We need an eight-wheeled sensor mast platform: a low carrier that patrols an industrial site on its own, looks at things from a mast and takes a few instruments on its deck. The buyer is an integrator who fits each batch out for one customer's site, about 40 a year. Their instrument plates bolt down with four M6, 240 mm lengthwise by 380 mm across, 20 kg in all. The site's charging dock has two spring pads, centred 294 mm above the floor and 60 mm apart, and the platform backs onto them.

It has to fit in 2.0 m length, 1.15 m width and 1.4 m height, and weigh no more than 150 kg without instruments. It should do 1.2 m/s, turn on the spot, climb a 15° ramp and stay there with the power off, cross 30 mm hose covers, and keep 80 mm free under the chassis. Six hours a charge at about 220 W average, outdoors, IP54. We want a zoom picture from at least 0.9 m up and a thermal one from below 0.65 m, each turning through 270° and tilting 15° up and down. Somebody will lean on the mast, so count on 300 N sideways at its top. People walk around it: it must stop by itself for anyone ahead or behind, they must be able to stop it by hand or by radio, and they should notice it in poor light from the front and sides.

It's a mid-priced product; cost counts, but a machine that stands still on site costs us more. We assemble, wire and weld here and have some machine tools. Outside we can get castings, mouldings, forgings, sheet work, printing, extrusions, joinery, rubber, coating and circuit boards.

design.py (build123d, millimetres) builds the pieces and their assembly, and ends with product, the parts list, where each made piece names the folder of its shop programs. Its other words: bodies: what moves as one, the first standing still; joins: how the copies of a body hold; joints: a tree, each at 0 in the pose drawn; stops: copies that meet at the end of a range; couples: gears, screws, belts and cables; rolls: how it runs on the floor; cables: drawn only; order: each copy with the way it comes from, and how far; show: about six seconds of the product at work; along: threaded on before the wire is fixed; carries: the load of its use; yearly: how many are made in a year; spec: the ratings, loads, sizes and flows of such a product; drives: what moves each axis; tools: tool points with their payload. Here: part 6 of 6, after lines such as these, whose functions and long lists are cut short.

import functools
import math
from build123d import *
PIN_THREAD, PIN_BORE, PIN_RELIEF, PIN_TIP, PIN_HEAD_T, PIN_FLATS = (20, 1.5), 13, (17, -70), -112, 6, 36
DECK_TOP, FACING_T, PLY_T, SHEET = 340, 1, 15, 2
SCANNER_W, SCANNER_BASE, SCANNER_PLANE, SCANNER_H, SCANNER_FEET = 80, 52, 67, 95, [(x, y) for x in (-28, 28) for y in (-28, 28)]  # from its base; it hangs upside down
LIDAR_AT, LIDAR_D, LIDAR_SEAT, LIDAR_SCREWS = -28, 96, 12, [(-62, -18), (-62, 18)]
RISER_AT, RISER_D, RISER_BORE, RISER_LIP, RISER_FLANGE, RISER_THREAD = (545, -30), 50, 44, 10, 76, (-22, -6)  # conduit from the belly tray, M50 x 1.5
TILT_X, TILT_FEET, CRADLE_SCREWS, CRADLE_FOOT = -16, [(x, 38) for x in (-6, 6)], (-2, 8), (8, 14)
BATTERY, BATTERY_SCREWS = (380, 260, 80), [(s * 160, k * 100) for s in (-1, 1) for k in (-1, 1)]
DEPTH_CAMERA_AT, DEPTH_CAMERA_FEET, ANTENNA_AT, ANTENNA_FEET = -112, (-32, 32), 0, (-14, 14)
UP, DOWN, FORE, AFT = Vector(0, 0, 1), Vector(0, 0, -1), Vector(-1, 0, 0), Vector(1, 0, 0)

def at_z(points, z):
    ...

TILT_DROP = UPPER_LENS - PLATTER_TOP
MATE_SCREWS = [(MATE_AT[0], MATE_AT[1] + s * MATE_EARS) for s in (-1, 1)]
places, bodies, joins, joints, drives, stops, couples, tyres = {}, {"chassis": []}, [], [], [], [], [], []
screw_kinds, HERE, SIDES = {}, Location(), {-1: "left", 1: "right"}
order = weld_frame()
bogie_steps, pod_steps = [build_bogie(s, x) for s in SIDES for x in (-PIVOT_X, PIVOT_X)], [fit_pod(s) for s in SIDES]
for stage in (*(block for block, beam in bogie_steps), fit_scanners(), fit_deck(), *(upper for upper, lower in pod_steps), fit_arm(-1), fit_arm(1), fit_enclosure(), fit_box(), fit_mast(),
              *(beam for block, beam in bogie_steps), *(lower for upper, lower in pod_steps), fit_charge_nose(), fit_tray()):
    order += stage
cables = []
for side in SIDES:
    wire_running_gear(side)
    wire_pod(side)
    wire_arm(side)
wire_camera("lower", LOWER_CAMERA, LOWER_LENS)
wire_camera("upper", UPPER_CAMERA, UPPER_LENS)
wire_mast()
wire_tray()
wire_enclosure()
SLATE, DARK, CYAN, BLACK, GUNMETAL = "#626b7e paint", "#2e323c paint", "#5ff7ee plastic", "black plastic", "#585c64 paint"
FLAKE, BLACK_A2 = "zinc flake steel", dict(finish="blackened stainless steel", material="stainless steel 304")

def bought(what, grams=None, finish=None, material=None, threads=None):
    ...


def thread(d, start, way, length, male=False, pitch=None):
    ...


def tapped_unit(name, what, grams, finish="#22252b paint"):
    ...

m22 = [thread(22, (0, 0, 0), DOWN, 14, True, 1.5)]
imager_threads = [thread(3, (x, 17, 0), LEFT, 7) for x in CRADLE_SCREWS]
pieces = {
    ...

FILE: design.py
    "Lidar": bought("planar navigation lidar with Ethernet, not safety-rated, 24 V 3 W, IP65", 190, "#0b0c10 plastic", threads=[thread(3, (x - LIDAR_AT, y, 0), UP, 8) for x, y in LIDAR_SCREWS]),
    "Safety scanner": bought("safety laser scanner, PL d, 270 degrees, 3 m, with switched field sets, two safety outputs and Ethernet, 24 V 6 W, IP65", 700, "#0b0c10 plastic",
                             threads=[thread(5, p, UP, 10) for p in at_z(SCANNER_FEET, 0)]),
    "Sonar": bought("flush-mounting ultrasonic range sensor in a rubber boot, 24 V 0.3 W, IP67", 20, BLACK),
    "Lamp": bought("potted cyan LED module 24 V 1 W", 6, "white plastic"), "Nose lamp": bought("potted cyan LED strip 24 V 4 W", 18, "white plastic"),
    **{name: bought(f"potted cyan COB LED strip, {size}, 24 V {watts} W", 2, "white plastic") for name, size, watts in
       (("Pod lamp", "6 x 156", 0.8), ("Inner pod lamp", "6 x 134", 0.7), ("Bar lamp", "12 x 80", 0.7))},
    "Radio antenna": bought("adhesive LTE puck antenna", 30, BLACK),
    "Service socket": bought("sealed twin service socket, Ethernet and CAN", 50, "#1a1c22 plastic"),
    "Stop button": bought("emergency stop button 22 mm, three NC contacts 24 V 3 A, sealed to IP67 with its lead", 60, "red plastic", threads=m22),
    "Reset button": bought("flush push button 22 mm, one NO contact 24 V 3 A, sealed to IP67 with its lead", 35, "blue plastic", threads=m22),
    "Release switch": bought("key switch 22 mm, spring return to off, key free only at off, two NO and two NC contacts 24 V 6 A, sealed to IP67 with its lead", 70, BLACK, threads=m22),
    "Release socket": bought("capped two-pole socket 22 mm, 24 V 6 A, IP67", 25, BLACK, threads=m22),
    "Isolator": bought("battery isolator switch 48 V 150 A, 22 mm panel mount", 120, "red plastic", threads=[thread(22, (0, 0, 0), DOWN, 12, True, 1.5)]),
    "Button nut": bought("panel nut M22 x 1.5", 4, BLACK, "PA6", [thread(22, (0, 0, 0), UP, 6, pitch=1.5)]),
    "Battery": bought("lithium-ion battery 36 V 60 Ah in a metal case, with protection board, thermistor, 125 A fuse and a touch-safe socket with pilot contact", 15000, "#23407a paint",
                      threads=[thread(6, p, UP, 12) for p in at_z(BATTERY_SCREWS, 0)]),
    "Battery plug": bought("blind-mate battery plug 60 V 120 A with charge and pilot contacts, its nose floating 2 mm", 150, BLACK, threads=[thread(4, p, DOWN, 8) for p in at_z(MATE_SCREWS, -SHEET)]),
    **tapped_unit("Motor drive", "dual hub motor drive 24 to 48 V, 15 A rated and 30 A peak a channel, CAN, safe torque off, encoder outputs", 430),
    **tapped_unit("Main fuse", "fuse holder with 100 A 58 V fuse", 80, BLACK),
    **tapped_unit("Converter fuse", "fuse holder with 15 A 58 V fuse", 30, BLACK),
    **tapped_unit("Charge diode", "ideal-diode module 60 V with 20 A fuse", 50, BLACK),
    **tapped_unit("Contactor", "DC contactor 100 A with mirror contact, coil 24 V 3 W", 190, BLACK),
    **tapped_unit("Precharge unit", "precharge unit 48 V, 22 ohm, with voltage monitor and coil output", 70, BLACK),
    **tapped_unit("Patch block", "patch block with seven Ethernet couplers and eight signal terminals", 80, BLACK),
    **tapped_unit("Bus block", "two-pole distribution block 150 A with a 25 A fuse for each drive", 140, BLACK),
    **tapped_unit("Main converter", "DC converter 36 V to 24 V 10 A", 300, "aluminium"),
    **tapped_unit("Camera converter", "DC converter 36 V to 12 V 6 A", 260, "aluminium"),
    **tapped_unit("Safety relay", "programmable safety relay 24 V 4 W, with a latched channel, a self-resetting channel, encoder inputs, field selection and CAN", 320, "yellow plastic"),
    **tapped_unit("Radio stop", "radio stop receiver 24 V 1 W, with three contacts of 3 A", 80, BLACK),
    **tapped_unit("Computer", "fanless navigation and video computer 24 V 40 W, sealed to IP65", 1100),
    **tapped_unit("Network switch", "eight-port Ethernet switch 24 V 4 W, sealed to IP65", 220),
    **tapped_unit("Modem", "cellular modem with satellite receiver 24 V 5 W, sealed to IP65", 200),
    **tapped_unit("Inertial unit", "inertial unit 5 V 0.5 W, sealed to IP65", 50, "orange paint"),
    **tapped_unit("Air sensor", "gas and dust sensor module 24 V 2 W, splash-proof", 120, BLACK),
    "Depth camera": bought("stereo depth camera with Ethernet, 5 V 3 W", 75, "#1a1c22 paint", threads=[thread(3, (4, y, 0), UP, 8) for y in DEPTH_CAMERA_FEET]),
    "Satellite antenna": bought("active satellite antenna on a pedestal, 5 V", 160, "white plastic", threads=[thread(3, (0, y, 0), UP, 8) for y in ANTENNA_FEET]),
    **{name: bought("geared stepper motor 24 mm, 12 V 2 W, 0.15 N m", grams, "steel") for name, grams in (("Pan stepper", 40), ("Stepper shaft", 3))},
    "Pan pinion": bought("GT2 pulley with two flanges, 20 teeth, 5 mm D bore", 3, "aluminium"),
    "Pan pulley": bought("GT2 pulley, 80 teeth, 30 mm bore", 38, "aluminium", threads=[thread(3, (21, 0, -34), FORE, 6)]),
    "Pan belt": bought("GT2 toothed belt, 180 long, 6 wide", 2, "black rubber", "rubber CR"),
    "Pan encoder ring": bought("absolute magnetic code ring 38 x 30", 6, BLACK),
    "Camera driver": bought("pan and tilt driver module with encoder read head and Ethernet feed-through, 12 V 5 W", 25, "green plastic"),
    "Tilt motor": bought("geared motor with 30:1 worm and encoder, 12 V 1 W, 0.2 N m rated, 0.4 N m peak", 28, "steel", threads=[thread(3, p, UP, 8) for p in at_z(TILT_FEET, -TILT_DROP)]),
    "Tilt shaft": bought("geared motor with 30:1 worm and encoder, 12 V 1 W, 0.2 N m rated, 0.4 N m peak", 2, "steel"),
    "Zoom camera": bought("4 megapixel zoom camera block 12 V 3 W", 70, BLACK, threads=imager_threads),
    "Thermal camera": bought("640 x 512 thermal camera core 12 V 2 W", 60, BLACK, threads=imager_threads),
    "Lens window": bought("coated glass window 34 x 2", 5, "clear", "glass"),
    "Thermal window": bought("germanium window 34 x 2", 10, "#0b0c10 plastic", "glass"),
    # The M6 and M8 cap screws, which carry the running gear and the mast, are 8.8 in zinc flake; all other screws are stainless A2
    **{name: bought(kind, finish=FLAKE) if kind.startswith(("ISO4762 M6", "ISO4762 M8")) else bought(kind, **BLACK_A2) for name, kind in screw_kinds.items()},
}
pieces["Riser"]["threads"] = [thread(RISER_D, (0, 0, RISER_THREAD[0]), UP, RISER_THREAD[1] - RISER_THREAD[0], True, 1.5)]
pieces["Pivot pin"]["threads"] = [thread(PIN_THREAD[0], (0, 0, PIN_TIP), UP, 30, True, PIN_THREAD[1])]

product = {
    "name": "Eight-wheeled sensor mast platform",
    "yearly": 40,
    "pieces": pieces,
    "bodies": bodies,
    "joins": joins,
    "joints": joints,
    "stops": stops,
    "couples": couples,
    "drives": drives,
    "tools": [{"on": "Deck facing-1", "at": [-400, 0, DECK_TOP], "payload_kg": 20}],
    "rolls": {"along": [-1, 0, 0], "wheels": tyres},
    "cables": cables,
    "order": order,
    # The eight brakes give 12.5 N m each at the wheel, three times the pull of a 10 degree slope.
    "carries": [{"on": ["Deck facing-1"], "newtons": 200}],
    "show": [{"move": {"roll": 600, "upper pan": 70, "lower pan": -70}, "seconds": 1.6},
             {"move": {"upper pan": -110, "lower pan": 110, "upper tilt": 15, "lower tilt": -15}, "seconds": 1.8},
             {"move": {"upper pan": 0, "lower pan": 0, "upper tilt": -15, "lower tilt": 15}, "seconds": 1.2},
             {"move": {"roll": 0, "upper tilt": 0, "lower tilt": 0}, "seconds": 1.6}],
    "spec": {"grams": 131000, "volts": 36, "watts": 220, "ip": 54, "run_hours": 6},
}
